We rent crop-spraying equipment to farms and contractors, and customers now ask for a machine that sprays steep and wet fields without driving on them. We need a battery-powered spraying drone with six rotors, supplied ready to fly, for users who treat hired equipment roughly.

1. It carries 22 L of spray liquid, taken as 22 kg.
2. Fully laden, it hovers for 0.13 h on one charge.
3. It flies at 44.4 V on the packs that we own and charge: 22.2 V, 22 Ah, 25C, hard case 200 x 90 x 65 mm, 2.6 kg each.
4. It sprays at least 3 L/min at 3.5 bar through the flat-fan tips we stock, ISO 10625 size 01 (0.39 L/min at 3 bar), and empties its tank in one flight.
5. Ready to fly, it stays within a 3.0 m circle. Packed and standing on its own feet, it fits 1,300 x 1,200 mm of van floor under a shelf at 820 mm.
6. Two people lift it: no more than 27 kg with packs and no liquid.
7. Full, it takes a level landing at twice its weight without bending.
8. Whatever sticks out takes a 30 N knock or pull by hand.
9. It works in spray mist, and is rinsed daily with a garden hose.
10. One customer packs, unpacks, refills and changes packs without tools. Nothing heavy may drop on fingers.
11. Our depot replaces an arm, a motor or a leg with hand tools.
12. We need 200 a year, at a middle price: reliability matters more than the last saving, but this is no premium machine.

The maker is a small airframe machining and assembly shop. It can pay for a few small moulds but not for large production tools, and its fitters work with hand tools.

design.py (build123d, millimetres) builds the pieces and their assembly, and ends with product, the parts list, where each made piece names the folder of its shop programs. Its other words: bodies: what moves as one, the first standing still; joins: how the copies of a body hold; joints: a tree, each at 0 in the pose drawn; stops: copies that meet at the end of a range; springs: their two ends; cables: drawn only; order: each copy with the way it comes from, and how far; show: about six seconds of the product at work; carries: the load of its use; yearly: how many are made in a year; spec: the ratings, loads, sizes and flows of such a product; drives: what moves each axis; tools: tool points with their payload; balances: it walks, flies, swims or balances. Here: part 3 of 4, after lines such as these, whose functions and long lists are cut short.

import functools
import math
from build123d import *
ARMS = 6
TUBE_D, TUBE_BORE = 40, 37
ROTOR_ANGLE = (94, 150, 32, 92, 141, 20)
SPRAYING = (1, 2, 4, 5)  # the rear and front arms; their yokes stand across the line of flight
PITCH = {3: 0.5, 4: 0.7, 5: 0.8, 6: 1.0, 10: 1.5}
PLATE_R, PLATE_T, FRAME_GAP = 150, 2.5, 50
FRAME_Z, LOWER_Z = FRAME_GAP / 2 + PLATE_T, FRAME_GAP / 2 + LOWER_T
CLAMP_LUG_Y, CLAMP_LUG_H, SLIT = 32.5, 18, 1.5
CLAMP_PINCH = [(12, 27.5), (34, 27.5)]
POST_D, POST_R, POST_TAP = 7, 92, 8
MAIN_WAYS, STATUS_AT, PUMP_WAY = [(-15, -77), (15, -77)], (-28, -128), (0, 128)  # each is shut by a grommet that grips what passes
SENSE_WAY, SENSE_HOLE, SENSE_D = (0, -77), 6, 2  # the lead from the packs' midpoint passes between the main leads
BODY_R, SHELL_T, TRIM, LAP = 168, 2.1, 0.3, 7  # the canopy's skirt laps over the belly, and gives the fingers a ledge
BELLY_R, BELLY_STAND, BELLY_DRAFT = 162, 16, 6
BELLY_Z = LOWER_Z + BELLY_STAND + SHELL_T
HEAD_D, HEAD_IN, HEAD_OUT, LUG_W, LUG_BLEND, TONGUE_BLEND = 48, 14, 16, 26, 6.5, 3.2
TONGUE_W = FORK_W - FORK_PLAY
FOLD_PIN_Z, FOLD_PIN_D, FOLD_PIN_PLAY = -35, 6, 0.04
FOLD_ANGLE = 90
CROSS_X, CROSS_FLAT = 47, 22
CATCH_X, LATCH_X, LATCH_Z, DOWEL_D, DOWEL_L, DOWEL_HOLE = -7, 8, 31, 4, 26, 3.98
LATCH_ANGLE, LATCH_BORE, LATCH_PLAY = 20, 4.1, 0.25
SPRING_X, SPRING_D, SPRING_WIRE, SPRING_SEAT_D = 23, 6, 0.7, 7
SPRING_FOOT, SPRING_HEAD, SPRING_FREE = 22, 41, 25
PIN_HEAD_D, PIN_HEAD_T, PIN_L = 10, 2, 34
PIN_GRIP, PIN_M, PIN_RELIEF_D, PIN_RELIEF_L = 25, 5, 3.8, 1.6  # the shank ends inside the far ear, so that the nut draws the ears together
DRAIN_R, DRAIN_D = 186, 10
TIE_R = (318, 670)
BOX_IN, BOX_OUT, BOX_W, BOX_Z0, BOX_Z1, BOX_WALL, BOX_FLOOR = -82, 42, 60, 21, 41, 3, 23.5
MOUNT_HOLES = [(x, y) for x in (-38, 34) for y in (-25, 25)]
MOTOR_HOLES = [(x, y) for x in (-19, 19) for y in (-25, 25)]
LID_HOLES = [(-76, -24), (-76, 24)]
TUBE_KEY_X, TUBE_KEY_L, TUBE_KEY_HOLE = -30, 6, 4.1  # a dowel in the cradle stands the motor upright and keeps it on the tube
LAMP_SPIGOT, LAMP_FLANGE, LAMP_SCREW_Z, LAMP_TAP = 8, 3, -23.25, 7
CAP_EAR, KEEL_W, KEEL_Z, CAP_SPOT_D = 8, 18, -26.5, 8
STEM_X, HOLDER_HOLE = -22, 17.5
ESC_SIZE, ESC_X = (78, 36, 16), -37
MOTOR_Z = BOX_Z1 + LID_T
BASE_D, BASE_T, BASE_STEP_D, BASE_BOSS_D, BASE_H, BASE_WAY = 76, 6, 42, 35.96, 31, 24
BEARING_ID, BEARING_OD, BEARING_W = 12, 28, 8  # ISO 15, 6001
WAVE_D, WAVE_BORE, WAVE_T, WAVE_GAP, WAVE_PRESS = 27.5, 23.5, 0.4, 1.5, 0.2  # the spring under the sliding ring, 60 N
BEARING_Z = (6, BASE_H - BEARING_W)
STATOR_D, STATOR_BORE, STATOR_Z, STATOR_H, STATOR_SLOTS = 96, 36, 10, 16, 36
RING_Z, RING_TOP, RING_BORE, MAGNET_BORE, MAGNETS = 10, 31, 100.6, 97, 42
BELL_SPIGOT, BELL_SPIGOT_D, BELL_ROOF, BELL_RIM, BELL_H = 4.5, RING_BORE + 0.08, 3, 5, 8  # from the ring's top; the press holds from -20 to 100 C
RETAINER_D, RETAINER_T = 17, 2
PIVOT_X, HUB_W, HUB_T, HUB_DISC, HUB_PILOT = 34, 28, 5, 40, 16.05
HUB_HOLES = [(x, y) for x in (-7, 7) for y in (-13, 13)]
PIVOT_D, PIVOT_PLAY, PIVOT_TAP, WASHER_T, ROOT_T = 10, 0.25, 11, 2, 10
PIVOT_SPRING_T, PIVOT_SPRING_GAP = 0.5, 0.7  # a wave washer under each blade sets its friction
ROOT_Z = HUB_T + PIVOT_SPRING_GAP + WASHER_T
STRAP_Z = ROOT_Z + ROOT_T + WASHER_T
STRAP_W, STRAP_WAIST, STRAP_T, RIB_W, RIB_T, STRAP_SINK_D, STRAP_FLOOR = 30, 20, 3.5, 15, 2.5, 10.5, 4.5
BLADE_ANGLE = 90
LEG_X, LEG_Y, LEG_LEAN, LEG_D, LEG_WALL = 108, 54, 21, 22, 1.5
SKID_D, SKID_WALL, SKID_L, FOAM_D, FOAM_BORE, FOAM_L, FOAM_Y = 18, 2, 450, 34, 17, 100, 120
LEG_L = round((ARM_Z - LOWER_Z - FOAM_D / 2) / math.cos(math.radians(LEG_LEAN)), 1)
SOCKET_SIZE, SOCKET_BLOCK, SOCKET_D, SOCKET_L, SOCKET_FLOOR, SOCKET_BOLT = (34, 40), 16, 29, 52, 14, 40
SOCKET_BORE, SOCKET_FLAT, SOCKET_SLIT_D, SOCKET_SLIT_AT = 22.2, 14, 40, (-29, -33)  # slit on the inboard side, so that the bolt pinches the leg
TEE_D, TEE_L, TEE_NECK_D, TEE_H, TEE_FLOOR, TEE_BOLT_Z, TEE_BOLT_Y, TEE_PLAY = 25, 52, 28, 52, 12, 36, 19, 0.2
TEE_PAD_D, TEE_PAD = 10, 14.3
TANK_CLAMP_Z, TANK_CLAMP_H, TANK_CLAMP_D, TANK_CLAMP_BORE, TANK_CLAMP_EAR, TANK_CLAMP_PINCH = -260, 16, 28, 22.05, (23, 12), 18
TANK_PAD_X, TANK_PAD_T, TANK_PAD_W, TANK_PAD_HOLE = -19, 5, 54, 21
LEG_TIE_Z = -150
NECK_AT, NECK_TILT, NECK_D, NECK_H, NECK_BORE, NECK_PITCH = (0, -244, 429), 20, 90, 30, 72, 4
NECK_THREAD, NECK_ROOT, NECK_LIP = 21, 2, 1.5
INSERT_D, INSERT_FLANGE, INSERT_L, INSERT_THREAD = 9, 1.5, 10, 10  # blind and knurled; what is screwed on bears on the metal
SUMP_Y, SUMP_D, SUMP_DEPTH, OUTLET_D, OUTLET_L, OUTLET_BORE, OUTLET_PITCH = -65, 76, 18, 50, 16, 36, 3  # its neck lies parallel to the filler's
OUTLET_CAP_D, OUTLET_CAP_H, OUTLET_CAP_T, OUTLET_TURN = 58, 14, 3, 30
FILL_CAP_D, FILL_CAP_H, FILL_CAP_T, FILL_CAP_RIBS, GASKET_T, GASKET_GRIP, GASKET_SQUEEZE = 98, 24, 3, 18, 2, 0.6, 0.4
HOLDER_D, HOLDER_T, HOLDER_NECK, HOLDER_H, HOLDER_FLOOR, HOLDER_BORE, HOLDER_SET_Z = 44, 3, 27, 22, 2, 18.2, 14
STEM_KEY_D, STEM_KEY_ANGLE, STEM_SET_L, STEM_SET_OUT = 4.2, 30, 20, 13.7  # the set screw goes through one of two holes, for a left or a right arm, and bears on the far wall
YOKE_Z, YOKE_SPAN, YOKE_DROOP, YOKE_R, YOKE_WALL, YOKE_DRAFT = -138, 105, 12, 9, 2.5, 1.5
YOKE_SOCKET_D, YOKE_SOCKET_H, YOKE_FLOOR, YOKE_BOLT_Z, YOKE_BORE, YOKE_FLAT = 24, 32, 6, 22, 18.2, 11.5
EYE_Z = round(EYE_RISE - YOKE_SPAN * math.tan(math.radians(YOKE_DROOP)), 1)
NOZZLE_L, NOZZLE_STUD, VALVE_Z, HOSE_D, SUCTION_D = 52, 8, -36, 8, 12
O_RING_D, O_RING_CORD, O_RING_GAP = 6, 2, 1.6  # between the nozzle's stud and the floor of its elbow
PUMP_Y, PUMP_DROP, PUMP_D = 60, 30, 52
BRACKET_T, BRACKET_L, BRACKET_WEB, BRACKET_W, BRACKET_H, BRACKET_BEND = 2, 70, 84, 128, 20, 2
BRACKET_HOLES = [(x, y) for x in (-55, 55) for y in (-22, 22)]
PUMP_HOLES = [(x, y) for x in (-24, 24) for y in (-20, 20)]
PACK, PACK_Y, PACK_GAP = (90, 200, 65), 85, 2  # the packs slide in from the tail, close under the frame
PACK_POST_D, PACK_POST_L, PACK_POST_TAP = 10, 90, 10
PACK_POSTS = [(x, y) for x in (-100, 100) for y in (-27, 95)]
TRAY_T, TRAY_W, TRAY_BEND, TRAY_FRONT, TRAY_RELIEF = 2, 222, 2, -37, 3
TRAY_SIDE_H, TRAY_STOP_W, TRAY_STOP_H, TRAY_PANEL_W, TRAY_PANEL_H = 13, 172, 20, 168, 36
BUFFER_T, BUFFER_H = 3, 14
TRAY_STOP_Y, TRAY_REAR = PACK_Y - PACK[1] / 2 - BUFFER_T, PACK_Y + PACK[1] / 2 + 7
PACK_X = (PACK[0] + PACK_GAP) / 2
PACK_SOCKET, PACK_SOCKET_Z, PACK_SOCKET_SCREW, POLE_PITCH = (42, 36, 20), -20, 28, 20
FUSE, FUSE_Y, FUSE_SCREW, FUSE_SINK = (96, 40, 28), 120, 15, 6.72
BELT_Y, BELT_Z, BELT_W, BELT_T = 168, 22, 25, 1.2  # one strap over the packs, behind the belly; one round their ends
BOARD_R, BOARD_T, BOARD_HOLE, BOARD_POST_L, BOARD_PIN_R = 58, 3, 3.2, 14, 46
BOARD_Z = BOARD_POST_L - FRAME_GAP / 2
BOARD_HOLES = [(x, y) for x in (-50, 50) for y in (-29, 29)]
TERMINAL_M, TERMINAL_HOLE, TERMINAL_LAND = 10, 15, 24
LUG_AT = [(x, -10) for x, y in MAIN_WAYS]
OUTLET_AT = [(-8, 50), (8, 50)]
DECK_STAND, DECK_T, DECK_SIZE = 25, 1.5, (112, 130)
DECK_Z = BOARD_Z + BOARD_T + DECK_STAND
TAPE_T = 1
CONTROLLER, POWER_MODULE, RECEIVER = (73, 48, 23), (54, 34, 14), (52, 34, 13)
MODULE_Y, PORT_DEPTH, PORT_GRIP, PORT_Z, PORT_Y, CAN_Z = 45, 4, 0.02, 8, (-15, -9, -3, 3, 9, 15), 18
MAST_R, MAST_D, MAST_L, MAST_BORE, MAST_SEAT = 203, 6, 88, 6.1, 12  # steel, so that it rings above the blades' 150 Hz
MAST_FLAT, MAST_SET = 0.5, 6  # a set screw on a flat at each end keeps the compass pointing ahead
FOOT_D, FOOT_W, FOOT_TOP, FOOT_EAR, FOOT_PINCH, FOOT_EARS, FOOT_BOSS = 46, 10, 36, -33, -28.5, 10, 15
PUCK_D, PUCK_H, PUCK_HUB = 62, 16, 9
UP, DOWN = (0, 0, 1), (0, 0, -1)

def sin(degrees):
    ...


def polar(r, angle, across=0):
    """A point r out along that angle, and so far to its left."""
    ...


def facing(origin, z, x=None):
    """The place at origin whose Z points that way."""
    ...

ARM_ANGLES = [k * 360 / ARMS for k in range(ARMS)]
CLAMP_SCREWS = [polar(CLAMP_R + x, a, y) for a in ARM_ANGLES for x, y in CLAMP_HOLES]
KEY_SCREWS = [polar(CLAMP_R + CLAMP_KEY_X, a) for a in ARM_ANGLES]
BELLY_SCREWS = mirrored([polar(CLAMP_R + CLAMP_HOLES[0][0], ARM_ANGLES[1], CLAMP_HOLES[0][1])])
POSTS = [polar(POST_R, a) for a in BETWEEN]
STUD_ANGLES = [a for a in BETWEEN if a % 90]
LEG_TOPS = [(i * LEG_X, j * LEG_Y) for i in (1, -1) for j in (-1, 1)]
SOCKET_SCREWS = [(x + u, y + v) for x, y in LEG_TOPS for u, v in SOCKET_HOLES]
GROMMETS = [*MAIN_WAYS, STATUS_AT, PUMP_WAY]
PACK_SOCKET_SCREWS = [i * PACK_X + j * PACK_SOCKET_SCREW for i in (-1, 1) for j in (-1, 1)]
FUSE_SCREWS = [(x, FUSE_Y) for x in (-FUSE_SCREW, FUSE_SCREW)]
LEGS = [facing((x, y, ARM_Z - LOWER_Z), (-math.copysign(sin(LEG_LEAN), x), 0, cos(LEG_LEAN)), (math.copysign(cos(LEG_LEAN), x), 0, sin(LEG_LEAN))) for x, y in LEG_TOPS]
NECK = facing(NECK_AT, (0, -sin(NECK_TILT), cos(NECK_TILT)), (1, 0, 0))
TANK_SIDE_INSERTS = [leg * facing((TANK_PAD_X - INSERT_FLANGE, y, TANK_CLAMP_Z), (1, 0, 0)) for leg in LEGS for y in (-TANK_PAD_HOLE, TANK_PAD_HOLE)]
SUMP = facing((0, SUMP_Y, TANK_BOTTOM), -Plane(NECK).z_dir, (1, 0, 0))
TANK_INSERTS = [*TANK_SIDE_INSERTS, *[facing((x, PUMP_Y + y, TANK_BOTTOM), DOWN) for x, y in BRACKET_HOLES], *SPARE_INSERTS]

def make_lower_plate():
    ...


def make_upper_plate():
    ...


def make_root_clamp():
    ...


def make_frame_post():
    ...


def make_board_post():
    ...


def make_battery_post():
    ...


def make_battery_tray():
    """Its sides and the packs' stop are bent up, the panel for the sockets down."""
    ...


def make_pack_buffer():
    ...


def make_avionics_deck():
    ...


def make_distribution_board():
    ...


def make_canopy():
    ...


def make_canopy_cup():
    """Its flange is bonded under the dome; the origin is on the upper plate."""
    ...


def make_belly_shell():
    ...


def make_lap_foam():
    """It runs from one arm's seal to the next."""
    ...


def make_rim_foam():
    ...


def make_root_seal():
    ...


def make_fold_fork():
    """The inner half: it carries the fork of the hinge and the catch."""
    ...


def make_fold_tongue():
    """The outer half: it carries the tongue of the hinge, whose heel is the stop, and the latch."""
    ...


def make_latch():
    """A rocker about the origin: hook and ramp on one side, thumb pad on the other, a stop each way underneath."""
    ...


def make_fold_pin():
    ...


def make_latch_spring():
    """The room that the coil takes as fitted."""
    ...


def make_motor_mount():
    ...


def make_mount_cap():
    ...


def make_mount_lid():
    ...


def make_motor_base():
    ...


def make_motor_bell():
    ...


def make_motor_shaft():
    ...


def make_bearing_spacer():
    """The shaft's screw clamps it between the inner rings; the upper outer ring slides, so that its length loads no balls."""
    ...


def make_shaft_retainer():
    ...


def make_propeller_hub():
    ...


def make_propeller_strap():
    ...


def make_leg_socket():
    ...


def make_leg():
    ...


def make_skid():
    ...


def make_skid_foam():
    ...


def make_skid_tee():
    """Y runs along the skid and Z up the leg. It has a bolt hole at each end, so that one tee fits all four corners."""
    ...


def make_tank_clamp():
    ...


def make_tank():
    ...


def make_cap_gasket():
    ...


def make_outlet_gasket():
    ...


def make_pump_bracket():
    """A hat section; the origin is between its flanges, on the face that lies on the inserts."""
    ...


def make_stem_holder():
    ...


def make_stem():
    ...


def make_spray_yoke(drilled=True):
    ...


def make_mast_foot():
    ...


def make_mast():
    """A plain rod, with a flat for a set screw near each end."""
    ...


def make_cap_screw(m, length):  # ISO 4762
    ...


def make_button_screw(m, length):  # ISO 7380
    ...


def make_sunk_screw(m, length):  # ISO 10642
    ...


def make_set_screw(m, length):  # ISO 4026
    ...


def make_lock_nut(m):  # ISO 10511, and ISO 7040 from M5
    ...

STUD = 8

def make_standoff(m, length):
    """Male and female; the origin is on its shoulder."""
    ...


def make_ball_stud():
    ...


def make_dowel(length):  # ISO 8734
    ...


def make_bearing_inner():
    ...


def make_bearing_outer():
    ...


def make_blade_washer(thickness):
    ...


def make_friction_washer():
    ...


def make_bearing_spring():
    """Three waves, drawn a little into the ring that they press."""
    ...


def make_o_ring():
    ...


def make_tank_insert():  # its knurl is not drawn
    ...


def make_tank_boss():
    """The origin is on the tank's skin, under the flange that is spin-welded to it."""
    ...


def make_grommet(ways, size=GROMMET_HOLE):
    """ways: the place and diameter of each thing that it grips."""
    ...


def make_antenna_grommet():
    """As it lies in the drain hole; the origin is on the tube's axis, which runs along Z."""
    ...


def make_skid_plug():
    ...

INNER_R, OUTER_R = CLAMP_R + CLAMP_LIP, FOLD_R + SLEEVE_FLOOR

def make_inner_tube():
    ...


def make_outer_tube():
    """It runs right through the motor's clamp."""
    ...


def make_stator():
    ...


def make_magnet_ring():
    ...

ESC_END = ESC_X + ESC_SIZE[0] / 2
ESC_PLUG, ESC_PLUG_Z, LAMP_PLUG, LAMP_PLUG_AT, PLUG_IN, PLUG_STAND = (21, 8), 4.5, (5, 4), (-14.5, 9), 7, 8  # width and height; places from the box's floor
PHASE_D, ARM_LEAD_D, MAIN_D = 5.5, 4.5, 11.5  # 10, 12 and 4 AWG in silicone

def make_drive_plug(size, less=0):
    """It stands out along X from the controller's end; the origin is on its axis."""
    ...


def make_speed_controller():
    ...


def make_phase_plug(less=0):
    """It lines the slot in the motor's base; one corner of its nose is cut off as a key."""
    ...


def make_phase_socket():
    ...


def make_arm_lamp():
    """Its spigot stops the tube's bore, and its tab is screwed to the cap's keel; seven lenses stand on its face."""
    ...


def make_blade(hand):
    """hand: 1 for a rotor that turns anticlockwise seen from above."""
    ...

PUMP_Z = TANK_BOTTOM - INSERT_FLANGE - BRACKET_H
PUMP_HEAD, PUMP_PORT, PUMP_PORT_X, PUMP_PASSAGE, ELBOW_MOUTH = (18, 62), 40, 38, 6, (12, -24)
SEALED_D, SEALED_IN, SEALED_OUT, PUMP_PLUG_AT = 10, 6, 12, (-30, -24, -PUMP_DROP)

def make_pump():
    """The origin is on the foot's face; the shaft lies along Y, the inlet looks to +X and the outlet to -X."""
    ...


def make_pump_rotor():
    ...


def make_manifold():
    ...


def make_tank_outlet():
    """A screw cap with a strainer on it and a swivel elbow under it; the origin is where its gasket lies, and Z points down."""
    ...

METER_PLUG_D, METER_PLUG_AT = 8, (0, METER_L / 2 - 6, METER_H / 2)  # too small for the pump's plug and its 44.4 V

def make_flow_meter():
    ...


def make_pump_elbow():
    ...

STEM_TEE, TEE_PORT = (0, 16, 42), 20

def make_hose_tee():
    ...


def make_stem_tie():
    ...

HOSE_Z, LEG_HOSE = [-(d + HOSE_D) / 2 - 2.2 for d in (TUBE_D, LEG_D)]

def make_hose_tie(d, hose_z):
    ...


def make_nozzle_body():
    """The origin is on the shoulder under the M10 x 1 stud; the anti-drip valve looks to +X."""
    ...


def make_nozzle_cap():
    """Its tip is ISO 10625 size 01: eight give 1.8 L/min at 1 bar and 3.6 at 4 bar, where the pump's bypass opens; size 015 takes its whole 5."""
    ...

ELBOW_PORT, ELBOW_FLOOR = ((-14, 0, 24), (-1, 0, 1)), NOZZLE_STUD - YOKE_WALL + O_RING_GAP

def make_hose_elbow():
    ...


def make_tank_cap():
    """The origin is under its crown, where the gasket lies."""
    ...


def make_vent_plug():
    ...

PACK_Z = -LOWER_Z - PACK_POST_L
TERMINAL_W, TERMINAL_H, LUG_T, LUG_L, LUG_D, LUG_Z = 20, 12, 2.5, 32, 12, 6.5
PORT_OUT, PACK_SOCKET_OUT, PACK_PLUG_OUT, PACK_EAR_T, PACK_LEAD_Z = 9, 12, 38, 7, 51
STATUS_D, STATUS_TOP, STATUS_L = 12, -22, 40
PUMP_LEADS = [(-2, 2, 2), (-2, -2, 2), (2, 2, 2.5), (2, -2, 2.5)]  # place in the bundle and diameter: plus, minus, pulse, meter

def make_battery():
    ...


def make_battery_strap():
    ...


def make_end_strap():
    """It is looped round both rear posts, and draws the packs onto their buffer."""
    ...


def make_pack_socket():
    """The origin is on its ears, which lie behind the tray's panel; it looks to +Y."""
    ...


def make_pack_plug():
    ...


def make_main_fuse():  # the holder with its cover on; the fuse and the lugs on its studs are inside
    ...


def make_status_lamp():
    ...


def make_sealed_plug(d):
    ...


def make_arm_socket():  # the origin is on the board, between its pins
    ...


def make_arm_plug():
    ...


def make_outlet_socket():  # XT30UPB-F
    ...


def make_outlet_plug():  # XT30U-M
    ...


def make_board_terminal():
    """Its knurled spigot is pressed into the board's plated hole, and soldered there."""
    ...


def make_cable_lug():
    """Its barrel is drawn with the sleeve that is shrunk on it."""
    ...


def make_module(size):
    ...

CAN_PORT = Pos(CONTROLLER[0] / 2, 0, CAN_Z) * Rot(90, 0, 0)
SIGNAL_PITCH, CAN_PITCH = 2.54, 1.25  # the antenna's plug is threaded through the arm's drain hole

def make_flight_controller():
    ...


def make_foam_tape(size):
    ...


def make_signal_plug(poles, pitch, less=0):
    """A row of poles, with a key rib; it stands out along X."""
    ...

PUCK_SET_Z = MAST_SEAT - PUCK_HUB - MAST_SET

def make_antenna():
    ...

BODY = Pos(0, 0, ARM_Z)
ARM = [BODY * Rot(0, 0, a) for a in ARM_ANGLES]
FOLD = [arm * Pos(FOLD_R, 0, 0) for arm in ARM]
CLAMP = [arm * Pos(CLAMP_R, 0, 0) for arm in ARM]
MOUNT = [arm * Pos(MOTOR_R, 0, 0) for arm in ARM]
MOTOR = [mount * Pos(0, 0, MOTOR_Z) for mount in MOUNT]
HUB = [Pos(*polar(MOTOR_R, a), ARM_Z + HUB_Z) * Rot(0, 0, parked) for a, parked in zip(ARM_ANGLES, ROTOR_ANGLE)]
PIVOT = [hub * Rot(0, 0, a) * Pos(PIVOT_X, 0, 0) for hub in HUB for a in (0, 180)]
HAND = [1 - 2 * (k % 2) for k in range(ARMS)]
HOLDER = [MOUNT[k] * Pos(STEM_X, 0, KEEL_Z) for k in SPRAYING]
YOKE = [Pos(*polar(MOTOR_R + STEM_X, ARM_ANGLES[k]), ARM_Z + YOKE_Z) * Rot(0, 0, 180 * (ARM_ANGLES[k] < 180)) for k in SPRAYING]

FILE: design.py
EYE = [yoke * Rot(0, 0, a) * Pos(YOKE_SPAN, 0, EYE_Z) for yoke in YOKE for a in (0, 180)]
TEE = [leg * Pos(0, 0, -LEG_L) for leg in LEGS]
SKID = [LEGS[k] * Pos(0, LEG_Y * way, -LEG_L) for k, way in ((0, 1), (2, -1))]
END = [1, -1, -1, 1]  # which way along its own Y each leg's partner stands
HOSE_LEGS = [(LEGS[LEG_TOPS.index((math.copysign(LEG_X, x), math.copysign(LEG_Y, y)))], math.copysign(1, x * y)) for x, y in (polar(1, ARM_ANGLES[k]) for k in SPRAYING)]  # each hose's leg, and its side
BOARD = BODY * Pos(0, 0, BOARD_Z + BOARD_T)
DECK = BODY * Pos(0, 0, DECK_Z + DECK_T)
PUMP = Pos(0, PUMP_Y, PUMP_Z)
PUMP_ELBOWS = [PUMP * Pos(0, PUMP_PORT, -PUMP_DROP) * Rot(0, 0, a) * Pos(PUMP_PORT_X, 0, 0) for a in (0, 180)]  # inlet, outlet
METER, MANIFOLD = [elbow * Pos(*ELBOW_MOUTH, 0) * Rot(0, 0, 180) for elbow in PUMP_ELBOWS]
STUDS = [BODY * Rot(0, 0, a) * Pos(POST_R, 0, FRAME_Z) for a in STUD_ANGLES]
FILL_CAP = NECK * Pos(0, 0, NECK_H + GASKET_T - GASKET_SQUEEZE) * Rot(0, 0, -50)
MAST = ARM[0] * Pos(MAST_R, 0, 0)
PUCK = MAST * Pos(0, 0, FOOT_TOP + MAST_L - 2 * MAST_SEAT + PUCK_HUB)
OUTLET = SUMP * Pos(0, 0, SUMP_DEPTH + OUTLET_L + GASKET_T - GASKET_SQUEEZE) * Rot(0, 0, -OUTLET_TURN)
SEALED = [PUMP * facing(PUMP_PLUG_AT, (-1, 0, 0)), METER * Pos(*METER_PLUG_AT)]
LEAD_LEG, LEAD_TIE_Z = LEGS[-1], LEG_TIE_Z - 10
TRAY = BODY * Pos(0, 0, PACK_Z - TRAY_T)
PACK_SOCKETS = [TRAY * Pos(side * PACK_X, TRAY_REAR - TRAY_T, PACK_SOCKET_Z) for side in (-1, 1)]
PACKS = [BODY * Pos(side * PACK_X, PACK_Y, PACK_Z) for side in (-1, 1)]
MODULES = [DECK * Pos(0, y, TAPE_T) for y in (0, MODULE_Y, -MODULE_Y)]
PORTS = [MODULES[0] * Rot(0, 0, a) * Pos(CONTROLLER[0] / 2, y, PORT_Z) for a in (0, 180) for y in PORT_Y]
FLIP, ALONG_X = Rot(180, 0, 0), Rot(0, 90, 0)
TO_LEFT, TO_RIGHT = Rot(-90, 0, 0), Rot(90, 0, 0)  # Z turned to +Y, and to -Y


def spots(points, z, turned=Location()):
    return [BODY * Pos(x, y, z) * turned for x, y in points]


def besides(points, taken):
    return [p for p in points if all(math.dist(p, q) > 1 for q in taken)]


if __name__ == "__main__":
    root_clamp, root_seal, frame_post, board_post, battery_post = make_root_clamp(), make_root_seal(), make_frame_post(), make_board_post(), make_battery_post()
    inner_tube, outer_tube, fork, tongue, latch, fold_pin = make_inner_tube(), make_outer_tube(), make_fold_fork(), make_fold_tongue(), make_latch(), make_fold_pin()
    latch_spring, dowel, friction_washer = make_latch_spring(), make_dowel(DOWEL_L), make_friction_washer()
    grommet, lap_foam, tube_key, bearing_spring, o_ring = make_grommet([(0, 0, MAIN_D)]), make_lap_foam(), make_dowel(TUBE_KEY_L), make_bearing_spring(), make_o_ring()
    phase_plug, phase_socket, esc_plug, lamp_plug = make_phase_plug(), make_phase_socket(), make_drive_plug(ESC_PLUG), make_drive_plug(LAMP_PLUG)
    mount, mount_cap, lid, esc, lamp = make_motor_mount(), make_mount_cap(), make_mount_lid(), make_speed_controller(), make_arm_lamp()
    base, stator, ring, bell, shaft, retainer = make_motor_base(), make_stator(), make_magnet_ring(), make_motor_bell(), make_motor_shaft(), make_shaft_retainer()
    inner_ring, outer_ring, hub, strap, washer = make_bearing_inner(), make_bearing_outer(), make_propeller_hub(), make_propeller_strap(), make_blade_washer(WASHER_T)
    blade, pivot_spring = {hand: make_blade(hand) for hand in (1, -1)}, make_blade_washer(PIVOT_SPRING_T)
    leg_socket, leg_tube, skid, tee, foam, skid_plug, tank_clamp = make_leg_socket(), make_leg(), make_skid(), make_skid_tee(), make_skid_foam(), make_skid_plug(), make_tank_clamp()
    holder, stem, yoke, nozzle, nozzle_cap, elbow = make_stem_holder(), make_stem(), make_spray_yoke(), make_nozzle_body(), make_nozzle_cap(), make_hose_elbow()
    hose_tee, stem_tie, hose_tie, insert, set_screw = make_hose_tee(), make_stem_tie(), make_hose_tie(TUBE_D, HOSE_Z), make_tank_insert(), make_set_screw(4, STEM_SET_L)
    battery, pack_socket, pack_plug, terminal, lug = make_battery(), make_pack_socket(), make_pack_plug(), make_board_terminal(), make_cable_lug()
    arm_socket, arm_plug, outlet_socket, outlet_plug, signal_plug = make_arm_socket(), make_arm_plug(), make_outlet_socket(), make_outlet_plug(), make_signal_plug(3, SIGNAL_PITCH)
    ball_stud, cup, belly_standoff, deck_standoff = make_ball_stud(), make_canopy_cup(), make_standoff(4, BELLY_STAND), make_standoff(3, DECK_STAND)
    tape, spacer, leg_tie, boss = make_foam_tape(RECEIVER), make_bearing_spacer(), make_hose_tie(LEG_D, LEG_HOSE), make_tank_boss()
    cap, button, nut = make_cap_screw, make_button_screw, make_lock_nut
    assembly = Compound(children=[
        BODY * Pos(0, 0, -LOWER_Z) * make_lower_plate(),  # Lower plate-1
        BODY * Pos(0, 0, FRAME_GAP / 2) * make_upper_plate(),  # Upper plate-1
        *[p * root_clamp for p in CLAMP],  # Root clamp
        *[p * cap(4, 10) for p in spots(besides(CLAMP_SCREWS, BELLY_SCREWS), -LOWER_Z, FLIP)],  # Lower plate screw
        *[p * cap(4, 8) for p in spots(CLAMP_SCREWS, FRAME_Z)],  # Upper plate screw
        *[p * cap(4, 10) for p in spots(KEY_SCREWS, FRAME_Z)],  # Tube key screw
        *[p * Pos(x, y, CLAMP_LUG_H / 2) * cap(4, 16) for p in CLAMP for x, y in CLAMP_PINCH],  # Root pinch screw
        *[p * frame_post for p in spots(POSTS, -FRAME_GAP / 2)],  # Frame post
        *[p * cap(3, 8) for p in spots(POSTS + BOARD_HOLES, -LOWER_Z, FLIP) + spots(besides(POSTS, [polar(POST_R, a) for a in STUD_ANGLES]), FRAME_Z)],  # Post screw
        *[p * grommet for p in spots(GROMMETS[:-1], -LOWER_Z)],  # Grommet
        BODY * Pos(*PUMP_WAY, -LOWER_Z) * make_grommet(PUMP_LEADS),  # Pump lead grommet-1
        BODY * Pos(*SENSE_WAY, -LOWER_Z) * make_grommet([(0, 0, SENSE_D)], SENSE_HOLE),  # Sense lead grommet-1
        BODY * Pos(*STATUS_AT, STATUS_TOP) * make_status_lamp(),  # Status lamp-1
        *[p * ball_stud for p in STUDS],  # Ball stud
        *[p * cup for p in STUDS],  # Canopy cup
        *[p * belly_standoff for p in spots(BELLY_SCREWS, -LOWER_Z, FLIP)],  # Belly standoff
        BODY * make_canopy(),  # Canopy-1
        BODY * FLIP * make_belly_shell(),  # Belly shell-1
        *[p * FLIP * lap_foam for p in ARM],  # Lap foam
        BODY * FLIP * make_rim_foam(),  # Rim foam-1
        *[p * button(4, 8) for p in spots(BELLY_SCREWS, -BELLY_Z, FLIP)],  # Shell screw
        *[p * Pos(BODY_R, 0, 0) * ALONG_X * root_seal for p in ARM],  # Root seal

        *[p * board_post for p in spots(BOARD_HOLES, -FRAME_GAP / 2)],  # Board post
        BODY * Pos(0, 0, BOARD_Z) * make_distribution_board(),  # Distribution board-1
        *[BOARD * Rot(0, 0, a) * Pos(BOARD_PIN_R, 0, 0) * arm_socket for a in ARM_ANGLES],  # Arm socket
        *[BOARD * Rot(0, 0, a) * Pos(BOARD_PIN_R, 0, 0) * arm_plug for a in ARM_ANGLES],  # Arm plug
        *[BOARD * Pos(x, y, 0) * outlet_socket for x, y in OUTLET_AT],  # Outlet socket
        *[BOARD * Pos(x, y, 0) * outlet_plug for x, y in OUTLET_AT],  # Outlet plug
        *[BOARD * Pos(x, y, 0) * terminal for x, y in LUG_AT],  # Board terminal
        *[BOARD * Pos(x, y, TERMINAL_H) * lug for x, y in LUG_AT],  # Cable lug
        *[BOARD * Pos(x, y, TERMINAL_H + LUG_T) * button(TERMINAL_M, 12) for x, y in LUG_AT],  # Terminal screw
        *[BOARD * Pos(x, y, 0) * deck_standoff for x, y in BOARD_HOLES],  # Deck standoff
        BODY * Pos(0, 0, DECK_Z) * make_avionics_deck(),  # Avionics deck-1
        *[DECK * Pos(x, y, 0) * cap(3, 8) for x, y in BOARD_HOLES],  # Deck screw
        *[p * Pos(0, 0, -TAPE_T) * tape for p in MODULES[1:]],  # Foam tape
        MODULES[0] * Pos(0, 0, -TAPE_T) * make_foam_tape(CONTROLLER),  # Controller tape-1
        MODULES[0] * make_flight_controller(),  # Flight controller-1
        MODULES[1] * make_module(POWER_MODULE),  # Power module-1
        MODULES[2] * make_module(RECEIVER),  # Radio receiver-1
        *[p * signal_plug for p in PORTS],  # Signal plug
        MODULES[0] * CAN_PORT * make_signal_plug(4, CAN_PITCH),  # Antenna plug-1

        *[p * battery_post for p in spots(PACK_POSTS, -LOWER_Z - PACK_POST_L)],  # Battery post
        *[p * cap(4, 10) for p in spots(PACK_POSTS, -FRAME_GAP / 2) + spots(PACK_POSTS, PACK_Z - TRAY_T, FLIP)],  # Battery post screw
        TRAY * make_battery_tray(),  # Battery tray-1
        TRAY * Pos(0, TRAY_STOP_Y, TRAY_STOP_H - 2 - BUFFER_H / 2) * TO_LEFT * make_pack_buffer(),  # Pack buffer-1
        *[p * battery for p in PACKS],  # Battery
        BODY * Pos(0, BELT_Y, PACK_Z) * make_battery_strap(),  # Battery strap-1
        BODY * Pos(0, 0, PACK_Z + BELT_Z) * make_end_strap(),  # End strap-1
        *[p * pack_socket for p in PACK_SOCKETS],  # Pack socket

        *[TRAY * Pos(x, TRAY_REAR, PACK_SOCKET_Z) * TO_LEFT * button(4, 8) for x in PACK_SOCKET_SCREWS],  # Pack socket screw
        *[p * pack_plug for p in PACK_SOCKETS],  # Pack plug
        TRAY * Pos(0, FUSE_Y, 0) * FLIP * make_main_fuse(),  # Main fuse-1
        *[TRAY * Pos(x, y, TRAY_T) * make_sunk_screw(3, 8) for x, y in FUSE_SCREWS],  # Fuse screw

        *[p * Pos(INNER_R, 0, 0) * ALONG_X * inner_tube for p in ARM],  # Inner arm tube
        *[p * Pos(OUTER_R, 0, 0) * ALONG_X * outer_tube for p in ARM],  # Outer arm tube
        *[p * fork for p in FOLD],  # Fold fork
        *[p * tongue for p in FOLD],  # Fold tongue
        *[p * Pos(x, CROSS_FLAT, 0) * TO_LEFT * cap(4, 50) for p in FOLD for x in (-CROSS_X, CROSS_X)],  # Cross bolt
        *[p * Pos(x, -CROSS_FLAT, 0) * TO_RIGHT * nut(4) for p in FOLD for x in (-CROSS_X, CROSS_X)],  # Cross nut
        *[p * Pos(0, LUG_W / 2, FOLD_PIN_Z) * TO_LEFT * fold_pin for p in FOLD],  # Fold pin
        *[p * Pos(0, side * TONGUE_W / 2, FOLD_PIN_Z) * Rot(-90 * side, 0, 0) * friction_washer for p in FOLD for side in (-1, 1)],  # Friction washer
        *[p * Pos(0, -LUG_W / 2, FOLD_PIN_Z) * TO_RIGHT * nut(PIN_M) for p in FOLD],  # Fold pin nut
        *[p * Pos(CATCH_X, -DOWEL_L / 2, LATCH_Z) * TO_LEFT * dowel for p in FOLD],  # Catch pin
        *[p * Pos(LATCH_X, -DOWEL_L / 2, LATCH_Z) * TO_LEFT * dowel for p in FOLD],  # Latch pin
        *[p * Pos(LATCH_X, 0, LATCH_Z) * latch for p in FOLD],  # Latch
        *[p * Pos(SPRING_X, 0, SPRING_FOOT) * latch_spring for p in FOLD],  # Latch spring

        *[p * mount for p in MOUNT],  # Motor mount
        *[p * Pos(TUBE_KEY_X, 0, BOX_FLOOR - TUBE_KEY_L) * tube_key for p in MOUNT],  # Mount dowel
        *[p * mount_cap for p in MOUNT],  # Mount cap
        *[p * Pos(x, y, -CAP_EAR) * FLIP * cap(4, 16) for p in MOUNT for x, y in MOUNT_HOLES],  # Mount screw
        *[p * Pos(ESC_X, 0, BOX_FLOOR) * esc for p in MOUNT],  # Speed controller
        *[p * Pos(ESC_END, 0, BOX_FLOOR + ESC_PLUG_Z) * esc_plug for p in MOUNT],  # Controller plug
        *[p * Pos(ESC_END, LAMP_PLUG_AT[0], BOX_FLOOR + LAMP_PLUG_AT[1]) * lamp_plug for p in MOUNT],  # Lamp plug
        *[p * phase_socket for p in MOUNT],  # Phase socket
        *[p * Pos(0, 0, BOX_Z1) * lid for p in MOUNT],  # Mount lid
        *[p * Pos(x, y, MOTOR_Z) * button(3, 6) for p in MOUNT for x, y in LID_HOLES],  # Lid screw
        *[p * Pos(BOX_OUT, 0, 0) * ALONG_X * lamp for p in MOUNT],  # Arm lamp
        *[p * Pos(BOX_OUT + LAMP_FLANGE, 0, LAMP_SCREW_Z) * ALONG_X * button(3, 8) for p in MOUNT],  # Lamp screw
        *[p * base for p in MOTOR],  # Motor base
        *[p * phase_plug for p in MOTOR],  # Phase plug
        *[p * Pos(x, y, BOX_Z0) * FLIP * cap(4, 28) for p in MOUNT for x, y in MOTOR_HOLES],  # Motor screw
        *[p * Pos(0, 0, STATOR_Z) * stator for p in MOTOR],  # Stator
        *[p * Pos(0, 0, z) * outer_ring for p in MOTOR for z in BEARING_Z],  # Bearing outer ring
        *[p * Pos(0, 0, z) * inner_ring for p in MOTOR for z in BEARING_Z],  # Bearing inner ring
        *[p * Pos(0, 0, BEARING_Z[0] + BEARING_W) * spacer for p in MOTOR],  # Bearing spacer
        *[p * Pos(0, 0, BEARING_Z[1] - WAVE_GAP) * bearing_spring for p in MOTOR],  # Bearing wave spring
        *[p * Pos(0, 0, -BELL_H) * bell for p in HUB],  # Motor bell
        *[p * Pos(0, 0, RING_Z) * ring for p in MOTOR],  # Magnet ring
        *[p * shaft for p in HUB],  # Motor shaft
        *[p * Pos(0, 0, BEARING_Z[0] - RETAINER_T) * retainer for p in MOTOR],  # Shaft retainer
        *[p * Pos(0, 0, BEARING_Z[0] - RETAINER_T) * FLIP * button(5, 10) for p in MOTOR],  # Retainer screw
        *[p * hub for p in HUB],  # Propeller hub
        *[p * Pos(x, y, HUB_T) * cap(3, 10) for p in HUB for x, y in HUB_HOLES],  # Hub screw
        *[p * Pos(0, 0, HUB_T) * pivot_spring for p in PIVOT],  # Blade wave washer
        *[p * Pos(0, 0, z) * washer for p in PIVOT for z in (ROOT_Z - WASHER_T, ROOT_Z + ROOT_T)],  # Blade washer
        *[p * Pos(0, 0, ROOT_Z) * blade[1] for k, p in enumerate(PIVOT) if HAND[k // 2] > 0],  # CCW propeller blade
        *[p * Pos(0, 0, ROOT_Z) * blade[-1] for k, p in enumerate(PIVOT) if HAND[k // 2] < 0],  # CW propeller blade
        *[p * Pos(0, 0, STRAP_Z) * strap for p in HUB],  # Propeller strap
        *[p * Pos(0, 0, STRAP_Z + STRAP_FLOOR) * button(5, 12) for p in PIVOT],  # Blade bolt

        *[p * leg_socket for p in LEGS],  # Leg socket
        *[p * cap(4, 10) for p in spots(SOCKET_SCREWS, -FRAME_GAP / 2)],  # Socket screw
        *[p * Pos(0, 0, TEE_FLOOR) * leg_tube for p in TEE],  # Leg
        *[p * Pos(0, -e * SOCKET_FLAT, -SOCKET_BOLT) * Rot(90 * e, 0, 0) * button(4, 35) for p, e in zip(LEGS, END)],  # Socket bolt
        *[p * Pos(0, e * SOCKET_FLAT, -SOCKET_BOLT) * Rot(-90 * e, 0, 0) * nut(4) for p, e in zip(LEGS, END)],  # Socket nut
        *[p * tee for p in TEE],  # Skid tee
        *[p * Pos(TEE_PAD, y, z) * ALONG_X * button(4, 35) for p, e in zip(TEE, END) for y, z in ((0, TEE_BOLT_Z), (-e * TEE_BOLT_Y, 0))],  # Tee bolt
        *[p * Pos(-TEE_PAD, y, z) * Rot(0, -90, 0) * nut(4) for p, e in zip(TEE, END) for y, z in ((0, TEE_BOLT_Z), (-e * TEE_BOLT_Y, 0))],  # Tee nut
        *[p * Pos(0, -SKID_L / 2, 0) * TO_LEFT * skid for p in SKID],  # Skid
        *[p * end * Pos(0, 0, FOAM_Y) * foam for p in SKID for end in (TO_LEFT, TO_RIGHT)],  # Skid foam
        *[p * end * Pos(0, 0, SKID_L / 2) * skid_plug for p in SKID for end in (TO_LEFT, TO_RIGHT)],  # Skid plug
        *[p * Pos(0, 0, TANK_CLAMP_Z) * tank_clamp for p in LEGS],  # Tank clamp
        *[p * Pos(TANK_CLAMP_PINCH, -TANK_CLAMP_EAR[1] / 2, TANK_CLAMP_Z) * TO_RIGHT * cap(4, 12) for p in LEGS],  # Tank pinch screw
        *[p * Pos(0, 0, INSERT_FLANGE + TANK_PAD_T) * button(5, 12) for p in TANK_SIDE_INSERTS],  # Tank screw

        make_tank(),  # Tank-1
        *[p * boss for p in TANK_INSERTS],  # Tank boss
        *[p * insert for p in TANK_INSERTS],  # Tank insert
        FILL_CAP * make_tank_cap(),  # Tank cap-1
        FILL_CAP * Pos(0, 0, -GASKET_T) * make_cap_gasket(),  # Cap gasket-1
        FILL_CAP * Pos(0, 0, FILL_CAP_T) * make_vent_plug(),  # Vent plug-1
        OUTLET * make_tank_outlet(),  # Tank outlet-1
        OUTLET * Pos(0, 0, -GASKET_T) * make_outlet_gasket(),  # Outlet gasket-1
        PUMP * Pos(0, 0, BRACKET_H) * make_pump_bracket(),  # Pump bracket-1
        *[PUMP * Pos(x, y, BRACKET_H - BRACKET_T) * FLIP * button(5, 10) for x, y in BRACKET_HOLES],  # Bracket screw
        PUMP * make_pump(),  # Pump-1
        PUMP * make_pump_rotor(),  # Pump rotor-1
        *[PUMP * Pos(x, y, BRACKET_T) * cap(4, 8) for x, y in PUMP_HOLES],  # Pump screw
        *[p * make_pump_elbow() for p in PUMP_ELBOWS],  # Pump elbow
        METER * make_flow_meter(),  # Flow meter-1
        MANIFOLD * make_manifold(),  # Hose manifold-1
        SEALED[0] * make_sealed_plug(SEALED_D),  # Sealed plug-1
        SEALED[1] * make_sealed_plug(METER_PLUG_D),  # Meter plug-1

        *[p * holder for p in HOLDER],  # Stem holder
        *[p * Pos(x, 0, -HOLDER_T) * FLIP * cap(4, 8) for p in HOLDER for x in (-HOLDER_HOLE, HOLDER_HOLE)],  # Holder screw
        *[p * Pos(0, STEM_SET_OUT, -HOLDER_SET_Z) * TO_LEFT * set_screw for p in HOLDER],  # Stem set screw
        *[p * Pos(0, 0, YOKE_FLOOR) * stem for p in YOKE],  # Stem
        *[p * yoke for p in YOKE],  # Spray yoke
        *[p * Pos(0, -YOKE_FLAT, YOKE_BOLT_Z) * TO_RIGHT * button(3, 30) for p in YOKE],  # Yoke bolt
        *[p * Pos(0, YOKE_FLAT, YOKE_BOLT_Z) * TO_LEFT * nut(3) for p in YOKE],  # Yoke nut
        *[p * Pos(0, 0, -YOKE_WALL) * nozzle for p in EYE],  # Nozzle body
        *[p * Pos(0, 0, -YOKE_WALL - NOZZLE_L) * nozzle_cap for p in EYE],  # Nozzle cap
        *[p * elbow for p in EYE],  # Hose elbow
        *[p * Pos(0, 0, ELBOW_FLOOR - O_RING_GAP / 2) * o_ring for p in EYE],  # Nozzle O-ring
        *[p * Pos(*STEM_TEE) * hose_tee for p in YOKE],  # Hose tee
        *[p * Pos(0, 0, STEM_TEE[2] + 11) * stem_tie for p in YOKE],  # Stem tie
        *[ARM[k] * Pos(r, 0, 0) * hose_tie for k in SPRAYING for r in TIE_R],  # Hose tie
        *[leg * facing((0, 0, LEG_TIE_Z), (0, -side, 0), UP) * leg_tie for leg, side in HOSE_LEGS],  # Leg tie
        LEAD_LEG * facing((0, 0, LEAD_TIE_Z), (0, -1, 0), UP) * leg_tie,  # Lead tie-1

        MAST * make_mast_foot(),  # Mast foot-1
        MAST * Pos(0, -FOOT_EARS / 2, FOOT_PINCH) * TO_RIGHT * cap(3, 10),  # Mast pinch screw-1
        MAST * Pos(0, 0, FOOT_TOP - MAST_SEAT) * make_mast(),  # Mast-1
        *[p * Pos(0, -FOOT_BOSS / 2, 0) * TO_RIGHT * make_set_screw(3, 5) for p in (MAST * Pos(0, 0, FOOT_TOP - MAST_SEAT + MAST_SET), PUCK * Pos(0, 0, PUCK_SET_Z))],  # Mast set screw
        PUCK * make_antenna(),  # Antenna-1
        ARM[0] * Pos(DRAIN_R, 0, 0) * ALONG_X * make_antenna_grommet(),  # Antenna grommet-1
    ])


# ---------------------------------------------------------------- Product

def n(name, *numbers):
    return [f"{name}-{k}" for k in numbers]


def every(name, count, first=1):
    return n(name, *range(first, first + count))


def of(name, unit, count=1):
    """The copies that belong to one unit (an arm, a leg, a yoke), counted from 0."""
    return every(name, count, unit * count + 1)


def point(place, x=0, y=0, z=0):
    return [round(v, 3) for v in (place * Pos(x, y, z)).position]


def way(place, x=0, y=0, z=0):
    return [round(v, 5) for v in ((place * Pos(x, y, z)).position - place.position).normalized()]


def put(copies, source=None, travel=None, **more):
    step = {"put": [copies] if isinstance(copies, str) else copies, **more}
    return step | {"from": list(source), "travel": travel} if source else step


def group(name, steps):
    return {"group": name, "steps": steps}


def made(name, material, finish, **more):
    return {name: {"folder": name.lower().replace(" ", "_"), "material": material, "finish": finish, **more}}


def bought(name, what, finish=None, grams=None, **more):
    return {name: {"bought": what, **({"finish": finish} if finish else {}), **({"grams": grams} if grams else {}), **more}}


def thread(male, d, start, end, pitch=None):
    return {"male": male, "d": d, "pitch": pitch or PITCH[d], "from": list(start), "to": list(end)}


def standoff_threads(m, length):
    return [thread(True, m, (0, 0, 0), (0, 0, -STUD)), thread(False, m, (0, 0, length), (0, 0, length - STUD))]


AL, AL_HARD, AL_SHEET, GLASS_NYLON = "aluminium 6061-T6", "aluminium 7075-T6", "aluminium 5052-H32", "PA6-GF30"
BLACK, SILVER, RED, STAINLESS = "black anodised", "aluminium", "#c8141e plastic", "stainless steel"
PUMP_NAME = "diaphragm pump with brushless motor and driver, 48 V 60 W, 5 L/min, 3.5 bar, with a bypass valve that opens at 4 bar"
BOSS_NAME = "blind spin-weld boss, HDPE, moulded over a knurled stainless M5 insert"
MOTOR_NAME = "frameless sensorless brushless outrunner motor 9616, 36 slots and 42 poles, 110 rpm/V, 44.4 V, 3800 W peak"
SCREWS = {
    "ISO4762 M4x8": ["Upper plate screw", "Pump screw", "Holder screw"], "ISO4762 M4x10": ["Lower plate screw", "Socket screw", "Tube key screw", "Battery post screw"],
    "ISO4762 M4x12": ["Tank pinch screw"], "ISO4762 M4x16": ["Root pinch screw", "Mount screw"], "ISO4762 M4x28": ["Motor screw"],
    "ISO4762 M3x8": ["Post screw", "Deck screw"], "ISO4762 M3x10": ["Hub screw", "Mast pinch screw"], "ISO4026 M4x20": ["Stem set screw"], "ISO4026 M3x5": ["Mast set screw"], "ISO10642 M3x8": ["Fuse screw"],
    "ISO7380 M3x6": ["Lid screw"], "ISO7380 M3x8": ["Lamp screw"], "ISO7380 M4x8": ["Shell screw", "Pack socket screw"], "ISO7380 M10x12": ["Terminal screw"],
    "ISO7380 M5x10": ["Retainer screw", "Bracket screw"], "ISO7380 M5x12": ["Blade bolt", "Tank screw"],
}
# Adhesive would crack the shell, the lamps and the plugs, and the tank comes off to be rinsed; the deck's nylon standoffs grip their screws
LOCKING = {name: " with nylon patch" for name in ("Shell screw", "Lamp screw", "Pack socket screw", "Fuse screw", "Terminal screw", "Tank screw")} | {"Deck screw": ""}
BOLTS = {
    "ISO7380 M3x30": ["Yoke bolt"], "ISO7380 M4x35": ["Socket bolt", "Tee bolt"], "ISO4762 M4x50": ["Cross bolt"],
    "ISO10511 M3": ["Yoke nut"], "ISO10511 M4": ["Cross nut", "Socket nut", "Tee nut"], "ISO7040 M5": ["Fold pin nut"],
}
PIECES = [
    *[made(name, AL, BLACK) for name in ("Upper plate", "Root clamp", "Battery post", "Fold fork", "Fold tongue", "Leg socket", "Tank clamp", "Stem holder", "Stem", "Mast foot")],
    *[made(name, AL, SILVER) for name in ("Motor mount", "Mount cap", "Mount lid", "Motor base", "Motor bell", "Propeller strap")],
    *[made(name, AL, "#b01424 anodised") for name in ("Frame post", "Board post")],
    *[made(name, AL_SHEET, BLACK) for name in ("Battery tray", "Avionics deck", "Pump bracket")],
    *[made(name, AL_HARD, BLACK) for name in ("Lower plate", "Latch", "Leg", "Skid")], made("Propeller hub", AL_HARD, SILVER),
    made("Mast", "stainless steel 316", "blackened steel"),
    made("Fold pin", "stainless steel 420", STAINLESS, threads=[thread(True, PIN_M, (0, 0, -PIN_L), (0, 0, -PIN_GRIP - PIN_RELIEF_L))]),
    made("Shaft retainer", "stainless steel 304", STAINLESS), made("Motor shaft", "stainless steel 420", STAINLESS),
    made("Latch spring", "stainless steel 304", STAINLESS), made("Bearing spacer", "stainless steel 303", STAINLESS),
    made("Canopy", "ASA", RED), made("Belly shell", "ASA", RED),
    *[made(name, "rubber EPDM", "black rubber") for name in ("Root seal", "Canopy cup", "Cap gasket", "Outlet gasket", "Pack buffer")], made("Skid foam", "foam", "black foam"),
    made("Skid tee", GLASS_NYLON, "black plastic"), made("Spray yoke", GLASS_NYLON, "black plastic"),
    made("Tank", "HDPE", "#eeeef0 plastic", threads=[thread(True, d, point(place, z=end), point(place, z=end - length), pitch) for place, d, end, length, pitch in (
        (NECK, NECK_D, NECK_H, NECK_THREAD, NECK_PITCH), (SUMP, OUTLET_D, SUMP_DEPTH + OUTLET_L, OUTLET_CAP_H, OUTLET_PITCH))]),
    made("Distribution board", "FR4", "green"),
    *[bought(name, what + LOCKING.get(name, " with thread lock patch"), STAINLESS) for what, names in SCREWS.items() for name in names],
    *[bought(name, what, STAINLESS) for what, names in BOLTS.items() for name in names],
    *[bought(name, "hardened stainless dowel pin ISO 8734 4 m6 x 26", STAINLESS, 2.6, material="stainless steel 420") for name in ("Catch pin", "Latch pin")],
    bought("Mount dowel", "ISO2338 4x6", STAINLESS),
    bought("Bearing outer ring", "BEARING 6001 2RS C3"), bought("Bearing inner ring", "BEARING 6001 2RS C3"),
    bought("Bearing wave spring", "wave spring washer for a 28 bore, 27.5 x 23.5 x 0.4, free height 2.5, 60 N at 1.5", "steel", 0.5, material="spring steel", flexible=True),
    bought("Blade washer", "NYLON M10", "black plastic"), bought("Blade wave washer", "DIN137 M10", STAINLESS),
    bought("Friction washer", "polyurethane rubber washer 16 x 6 x 1.5, 90 Shore A", "black rubber", 0.3, material="TPU"), bought("Nozzle O-ring", "ORING 6x2", "black rubber", material="rubber FKM"),
    bought("Ball stud", "ball stud 7, M3 x 8, with thread lock patch", STAINLESS, 3, threads=[thread(True, 3, (0, 0, 0), (0, 0, -STUD))]),
    bought("Belly standoff", "hexagon standoff M4 x 16, male-female, with thread lock patch", STAINLESS, 6, threads=standoff_threads(4, BELLY_STAND)),
    bought("Deck standoff", "nylon hexagon standoff M3 x 25, male-female", "black plastic", 1, material="PA6", threads=standoff_threads(3, DECK_STAND)),
    bought("Tank boss", BOSS_NAME, "#eeeef0 plastic", 1.5, material="HDPE"),
    bought("Tank insert", BOSS_NAME, STAINLESS, 4, material="stainless steel 303", threads=[thread(False, 5, (0, 0, INSERT_FLANGE), (0, 0, INSERT_FLANGE - INSERT_THREAD))]),
    bought("Grommet", "sealing grommet 11.5 for a 16 hole", "black rubber", 1, material="rubber EPDM"), bought("Pump lead grommet", "split sealing grommet for four leads, for a 16 hole", "black rubber", 2, material="rubber EPDM"),
    bought("Sense lead grommet", "sealing grommet 2 for a 6 hole", "black rubber", 0.3, material="rubber EPDM"),
    bought("Lap foam", "self-adhesive closed-cell EPDM foam strip 6 x 5", "black foam", 0.5, material="foam"), bought("Rim foam", "self-adhesive closed-cell EPDM foam strip 9.5 x 9.5", "black foam", 12, material="foam"),
    bought("Antenna grommet", "split rubber grommet 7 for a 10 hole", "black rubber", 0.4, material="rubber EPDM"),
    bought("Skid plug", "ribbed tube plug 18", "black plastic", 3, material="LDPE"),
    bought("Inner arm tube", "roll-wrapped carbon fibre tube 40 x 37, cut to length and drilled", "#17181b plastic", 91, material="carbon fibre"),
    bought("Outer arm tube", "roll-wrapped carbon fibre tube 40 x 37, cut to length, drilled and slotted", "#17181b plastic", 148, material="carbon fibre"),
    bought("Stator", MOTOR_NAME, "copper", 430),
    bought("Magnet ring", MOTOR_NAME, "black paint", 169),
    bought("Speed controller", "potted sensorless FOC ESC, 12S 44.4 V, 80 A, 120 A peak for 10 s, with LED output", "black plastic", 98),
    bought("Phase socket", "keyed three-pole socket, 4 mm contacts, 60 A, 120 A peak", "black plastic", 9), bought("Phase plug", "keyed three-pole plug, 4 mm contacts, 60 A, 120 A peak", "black plastic", 7),
    bought("Controller plug", "keyed plug, two 4 mm contacts 60 A, 120 A peak, and two signal contacts", "yellow plastic", 5), bought("Lamp plug", "keyed two-pole plug 2.0", "white plastic", 0.3),
    bought("Arm lamp", "LED navigation lamp for a 40 tube, 5 V 1 W", "#e8ecee plastic", 14, material="PC"),
    bought("CCW propeller blade", "folding propeller blade 34 x 11 CCW", "#1e242c plastic", 85, material="carbon-filled PA6"),
    bought("CW propeller blade", "folding propeller blade 34 x 11 CW", "#1e242c plastic", 85, material="carbon-filled PA6"),
    bought("Pump", PUMP_NAME, "black plastic", 300, threads=[thread(False, 4, (x, y, 0), (x, y, -7)) for x, y in PUMP_HOLES]), bought("Pump rotor", PUMP_NAME, "steel", 90),
    bought("Hose manifold", "push-in manifold, 10 stem to four 8 hoses", "black plastic", 18, material="acetal (POM)"),
    bought("Tank outlet", "tank outlet screw cap S50 x 3 with lift-out 50 mesh strainer and 12 push-in swivel elbow", "black plastic", 32, material="PP",
           threads=[thread(False, OUTLET_D, (0, 0, 0), (0, 0, OUTLET_CAP_T - OUTLET_CAP_H), OUTLET_PITCH)]),
    bought("Flow meter", "inline turbine flow meter 5 V, 0.3 to 6 L/min, 12 push-in inlet, 10 stem outlet", "black plastic", 28, material="acetal (POM)"),
    bought("Pump elbow", "push-in stem elbow, 10", "black plastic", 10, material="acetal (POM)"),
    bought("Hose tee", "push-in tee 8", "black plastic", 9, material="acetal (POM)"),
    bought("Hose elbow", "push-in 45 degree elbow 8, M10 x 1", "black plastic", 6, material="acetal (POM)", threads=[thread(False, 10, (0, 0, 0), (0, 0, 6), 1)]),
    bought("Nozzle body", "anti-drip nozzle body 0.7 bar", "black plastic", 22, material="acetal (POM)", threads=[thread(True, 10, (0, 0, 0), (0, 0, NOZZLE_STUD), 1), thread(True, 18, (0, 0, 5 - NOZZLE_L), (0, 0, -NOZZLE_L), 1)]),
    bought("Nozzle cap", "screw cap with flat-fan tip 110-01, gasket and 100 mesh screen", "#e0141e plastic", 5, material="acetal (POM)", threads=[thread(False, 18, (0, 0, 4), (0, 0, 0), 1)]),
    bought("Hose tie", "cable tie 4.8 with a hose loop", "black plastic", 1.5, material="PA6", flexible=True),
    *[bought(name, "cable tie 4.8 with a hose loop", "black plastic", 1, material="PA6", flexible=True) for name in ("Leg tie", "Lead tie")],
    bought("Stem tie", "cable tie 3.6", "black plastic", 0.5, material="PA6", flexible=True),
    bought("Tank cap", "drum screw cap S90 x 4", "#0a6fdc plastic", 42, material="PP", threads=[thread(False, NECK_D, (0, 0, 0), (0, 0, FILL_CAP_T - FILL_CAP_H), NECK_PITCH)]),
    bought("Vent plug", "breather plug with tether", "#e4e8ee plastic", 2, material="silicone"),
    bought("Battery", "lithium polymer battery 6S 22.2 V 22 Ah 25C in a hard case, with protection, thermistor and balance lead", "#2a2c30 plastic", 2600),
    *[bought(name, "hook-and-loop strap 25", "black fabric", 14, material="fabric", flexible=True) for name in ("Battery strap", "End strap")],
    bought("Pack plug", "keyed two-pole anti-spark plug, 12 mm contacts, 300 A, 600 A for 60 s", "black plastic", 45),
    bought("Pack socket", "keyed two-pole anti-spark panel socket, 12 mm contacts, 300 A, 600 A for 60 s", "black plastic", 50,
           threads=[thread(False, 4, (x, 0, 0), (x, -PACK_EAR_T, 0)) for x in (-PACK_SOCKET_SCREW, PACK_SOCKET_SCREW)]),
    bought("Main fuse", "slow bolt-down fuse 400 A 80 V in a covered holder with M8 studs", "black plastic", 120, threads=[thread(False, 3, (x, 0, 0), (x, 0, STUD)) for x in (-FUSE_SCREW, FUSE_SCREW)]),
    bought("Arm socket", "keyed two-pole board socket, 5 mm contacts, 60 A, 120 A peak", "yellow plastic", 9), bought("Arm plug", "keyed two-pole plug, 5 mm contacts, 60 A, 120 A peak", "yellow plastic", 9),
    bought("Outlet socket", "XT30UPB-F socket 15 A", "yellow plastic", 1), bought("Outlet plug", "XT30U-M plug 15 A", "yellow plastic", 1),
    bought("Board terminal", "tinned copper terminal bush M10 with a knurled spigot, 500 A, 750 A for 60 s", "tin", 29, threads=[thread(False, TERMINAL_M, (0, 0, TERMINAL_H), (0, 0, -BOARD_T - 1))]),
    bought("Cable lug", "crimp tube lug 25 mm2 M10", "tin", 14),
    bought("Status lamp", "sealed LED indicator lamp 12, red, 5 V 0.3 W", "#e0141e plastic", 5, material="PC"), bought("Sealed plug", "keyed three-pole plug 5 A, IP67", "black plastic", 4),
    bought("Meter plug", "keyed three-pole sensor plug 8, IP67", "black plastic", 3),
    bought("Flight controller", "flight controller 5 V 5 W with inertial sensors, barometers and a CAN port", "#22262a plastic", 87),
    bought("Power module", "power module 12S to 5 V 3 A that reads both packs' voltages and sends them on one wire", "#22262a plastic", 41), bought("Radio receiver", "2.4 GHz radio receiver 5 V", "#30343c plastic", 15),
    bought("Signal plug", "keyed three-pole plug 2.54", "black plastic", 0.5), bought("Antenna plug", "keyed four-pole plug 1.25", "black plastic", 0.3),
    bought("Foam tape", "double-sided foam tape 1", "grey foam", 0.5, material="foam"), bought("Controller tape", "double-sided foam tape 1", "grey foam", 1, material="foam"),
    bought("Antenna", "GNSS receiver and compass 5 V, CAN, with a hub for a 6 mast", "white plastic", 45, threads=[thread(False, 3, (0, -FOOT_BOSS / 2, PUCK_SET_Z), (0, -MAST_BORE / 2, PUCK_SET_Z))]),
]


def blade_of(k):
    """The blade on pivot k; each rotor has two."""
    return f"{'CCW' if HAND[k // 2] > 0 else 'CW'} propeller blade-{k // 4 * 2 + k % 2 + 1}"


ACROSS = [hand * ((a - parked) % 180 - 90) for hand, a, parked in zip(HAND, ARM_ANGLES, ROTOR_ANGLE)]  # the turn that sets each propeller across its arm
INWARD = [math.copysign(BLADE_ANGLE, sin(ROTOR_ANGLE[j // 2] + HAND[j // 2] * ACROSS[j // 2] + 180 * j - ARM_ANGLES[j // 2])) for j in range(len(PIVOT))]
# The latch holds the spread arm; the friction washers lower it gently, and keep it where it is folded.
bodies, joints, stops, springs, drives, joins = {"frame": ["Lower plate-1"]}, [], [], [], [], []
for k in range(ARMS):
    a, fold, outer, rotor, across = k + 1, FOLD[k], f"outer arm {k + 1}", f"rotor {k + 1}", way(ARM[k], y=1)
    bodies[outer] = [c for name, count in (("Fold tongue", 1), ("Outer arm tube", 1), ("Latch pin", 1), ("Latch spring", 1), ("Motor mount", 1), ("Mount cap", 1), ("Mount screw", 4), ("Speed controller", 1),
                                           ("Mount lid", 1), ("Lid screw", 2), ("Arm lamp", 1), ("Motor base", 1), ("Motor screw", 4), ("Stator", 1), ("Bearing outer ring", 2),
                                           ("Mount dowel", 1), ("Controller plug", 1), ("Lamp plug", 1), ("Phase socket", 1), ("Phase plug", 1), ("Lamp screw", 1), ("Bearing wave spring", 1)) for c in of(name, k, count)]
    bodies[outer] += n("Cross bolt", 2 * a) + n("Cross nut", 2 * a)
    bodies[f"latch {a}"] = of("Latch", k)
    bodies[rotor] = [c for name, count in (("Motor bell", 1), ("Magnet ring", 1), ("Motor shaft", 1), ("Bearing inner ring", 2), ("Bearing spacer", 1), ("Shaft retainer", 1), ("Retainer screw", 1), ("Propeller hub", 1),
                                           ("Hub screw", 4), ("Blade wave washer", 2), ("Blade washer", 4), ("Propeller strap", 1), ("Blade bolt", 2)) for c in of(name, k, count)]
    joints += [
        {"name": f"fold {a}", "type": "hinge", "on": "frame", "moves": outer, "at": point(fold, z=FOLD_PIN_Z), "axis": across, "range": [0, FOLD_ANGLE],
         "after": {f"latch {a}": LATCH_ANGLE, rotor: ACROSS[k]}, "holds_by": [f"Latch-{a}", f"Catch pin-{a}"]},
        {"name": f"latch {a}", "type": "hinge", "on": outer, "moves": f"latch {a}", "at": point(fold, LATCH_X, 0, LATCH_Z), "axis": across, "range": [0, LATCH_ANGLE]},
        {"name": rotor, "type": "hinge", "on": outer, "moves": rotor, "at": point(MOTOR[k], z=BASE_H / 2), "axis": [0, 0, HAND[k]]},
    ]
    stops += [{"joint": f"fold {a}", "at": at, "between": [f"Fold tongue-{a}", f"Fold fork-{a}"]} for at in (0, FOLD_ANGLE)]
    stops += [{"joint": f"latch {a}", "at": 0, "between": [f"Latch-{a}", f"Catch pin-{a}"]}, {"joint": f"latch {a}", "at": LATCH_ANGLE, "between": [f"Latch-{a}", f"Fold tongue-{a}"]}]
    springs.append({"copy": f"Latch spring-{a}", "from": [outer, point(fold, SPRING_X, 0, SPRING_FOOT)], "to": [f"latch {a}", point(fold, SPRING_X, 0, SPRING_HEAD)]})
    drives.append({"joint": rotor, "by": [f"Stator-{a}", f"Magnet ring-{a}"], "rated": 3.5, "peak": 8, "speed": 4500 * 6, "brake": False})  # 0.087 N m/A: 40 A rated, 92 A at the peak
    for j in (2 * k, 2 * k + 1):
        bodies[f"blade {j + 1}"] = [blade_of(j)]
        joints.append({"name": f"blade {j + 1}", "type": "hinge", "on": rotor, "moves": f"blade {j + 1}", "at": point(PIVOT[j], z=STRAP_Z / 2), "axis": [0, 0, 1],
                       "range": [-BLADE_ANGLE, BLADE_ANGLE], "holds_by": [f"Blade washer-{2 * j + 2}", blade_of(j)]})
        stops += [{"joint": f"blade {j + 1}", "at": at, "between": [blade_of(j), f"Propeller hub-{a}"]} for at in (-BLADE_ANGLE, BLADE_ANGLE)]
    joins += [[f"{one}-{a}", f"{other}-{a}", how] for one, other, how in (
        ("Inner arm tube", "Root clamp", "clamp"), ("Root seal", "Inner arm tube", "press"), ("Inner arm tube", "Fold fork", "glue"), ("Outer arm tube", "Fold tongue", "glue"),
        ("Catch pin", "Fold fork", "press"), ("Latch pin", "Fold tongue", "press"), ("Outer arm tube", "Mount cap", "clamp"), ("Mount dowel", "Motor mount", "press"),
        ("Speed controller", "Motor mount", "glue"), ("Stator", "Motor base", "glue"), ("Magnet ring", "Motor bell", "press"), ("Motor shaft", "Motor bell", "press"), ("Arm plug", "Arm socket", "press"),
        ("Phase socket", "Motor mount", "glue"), ("Phase plug", "Motor base", "glue"), ("Phase plug", "Phase socket", "press"), ("Controller plug", "Speed controller", "press"), ("Lamp plug", "Speed controller", "press"))]
    joins += [[f"Bearing outer ring-{2 * a - 1}", f"Motor base-{a}", "press"], [f"Arm socket-{a}", "Distribution board-1", "solder"], [f"Lap foam-{a}", "Belly shell-1", "glue"]]
for j, k in enumerate(SPRAYING):
    bodies[f"outer arm {k + 1}"] += n("Hose tie", 2 * j + 2) + [c for name, count in (("Stem holder", 1), ("Holder screw", 2), ("Stem set screw", 1), ("Stem", 1), ("Spray yoke", 1), ("Yoke bolt", 1), ("Yoke nut", 1),
                                                                                     ("Nozzle body", 2), ("Nozzle cap", 2), ("Hose elbow", 2), ("Nozzle O-ring", 2), ("Hose tee", 1), ("Stem tie", 1)) for c in of(name, j, count)]
    joins += [[f"Hose tie-{2 * j + 1}", f"Inner arm tube-{k + 1}", "tie"], [f"Hose tie-{2 * j + 2}", f"Outer arm tube-{k + 1}", "tie"],
              [f"Leg tie-{j + 1}", f"Leg-{LEGS.index(HOSE_LEGS[j][0]) + 1}", "tie"], [f"Stem tie-{j + 1}", f"Stem-{j + 1}", "tie"], [f"Stem tie-{j + 1}", f"Hose tee-{j + 1}", "tie"]]
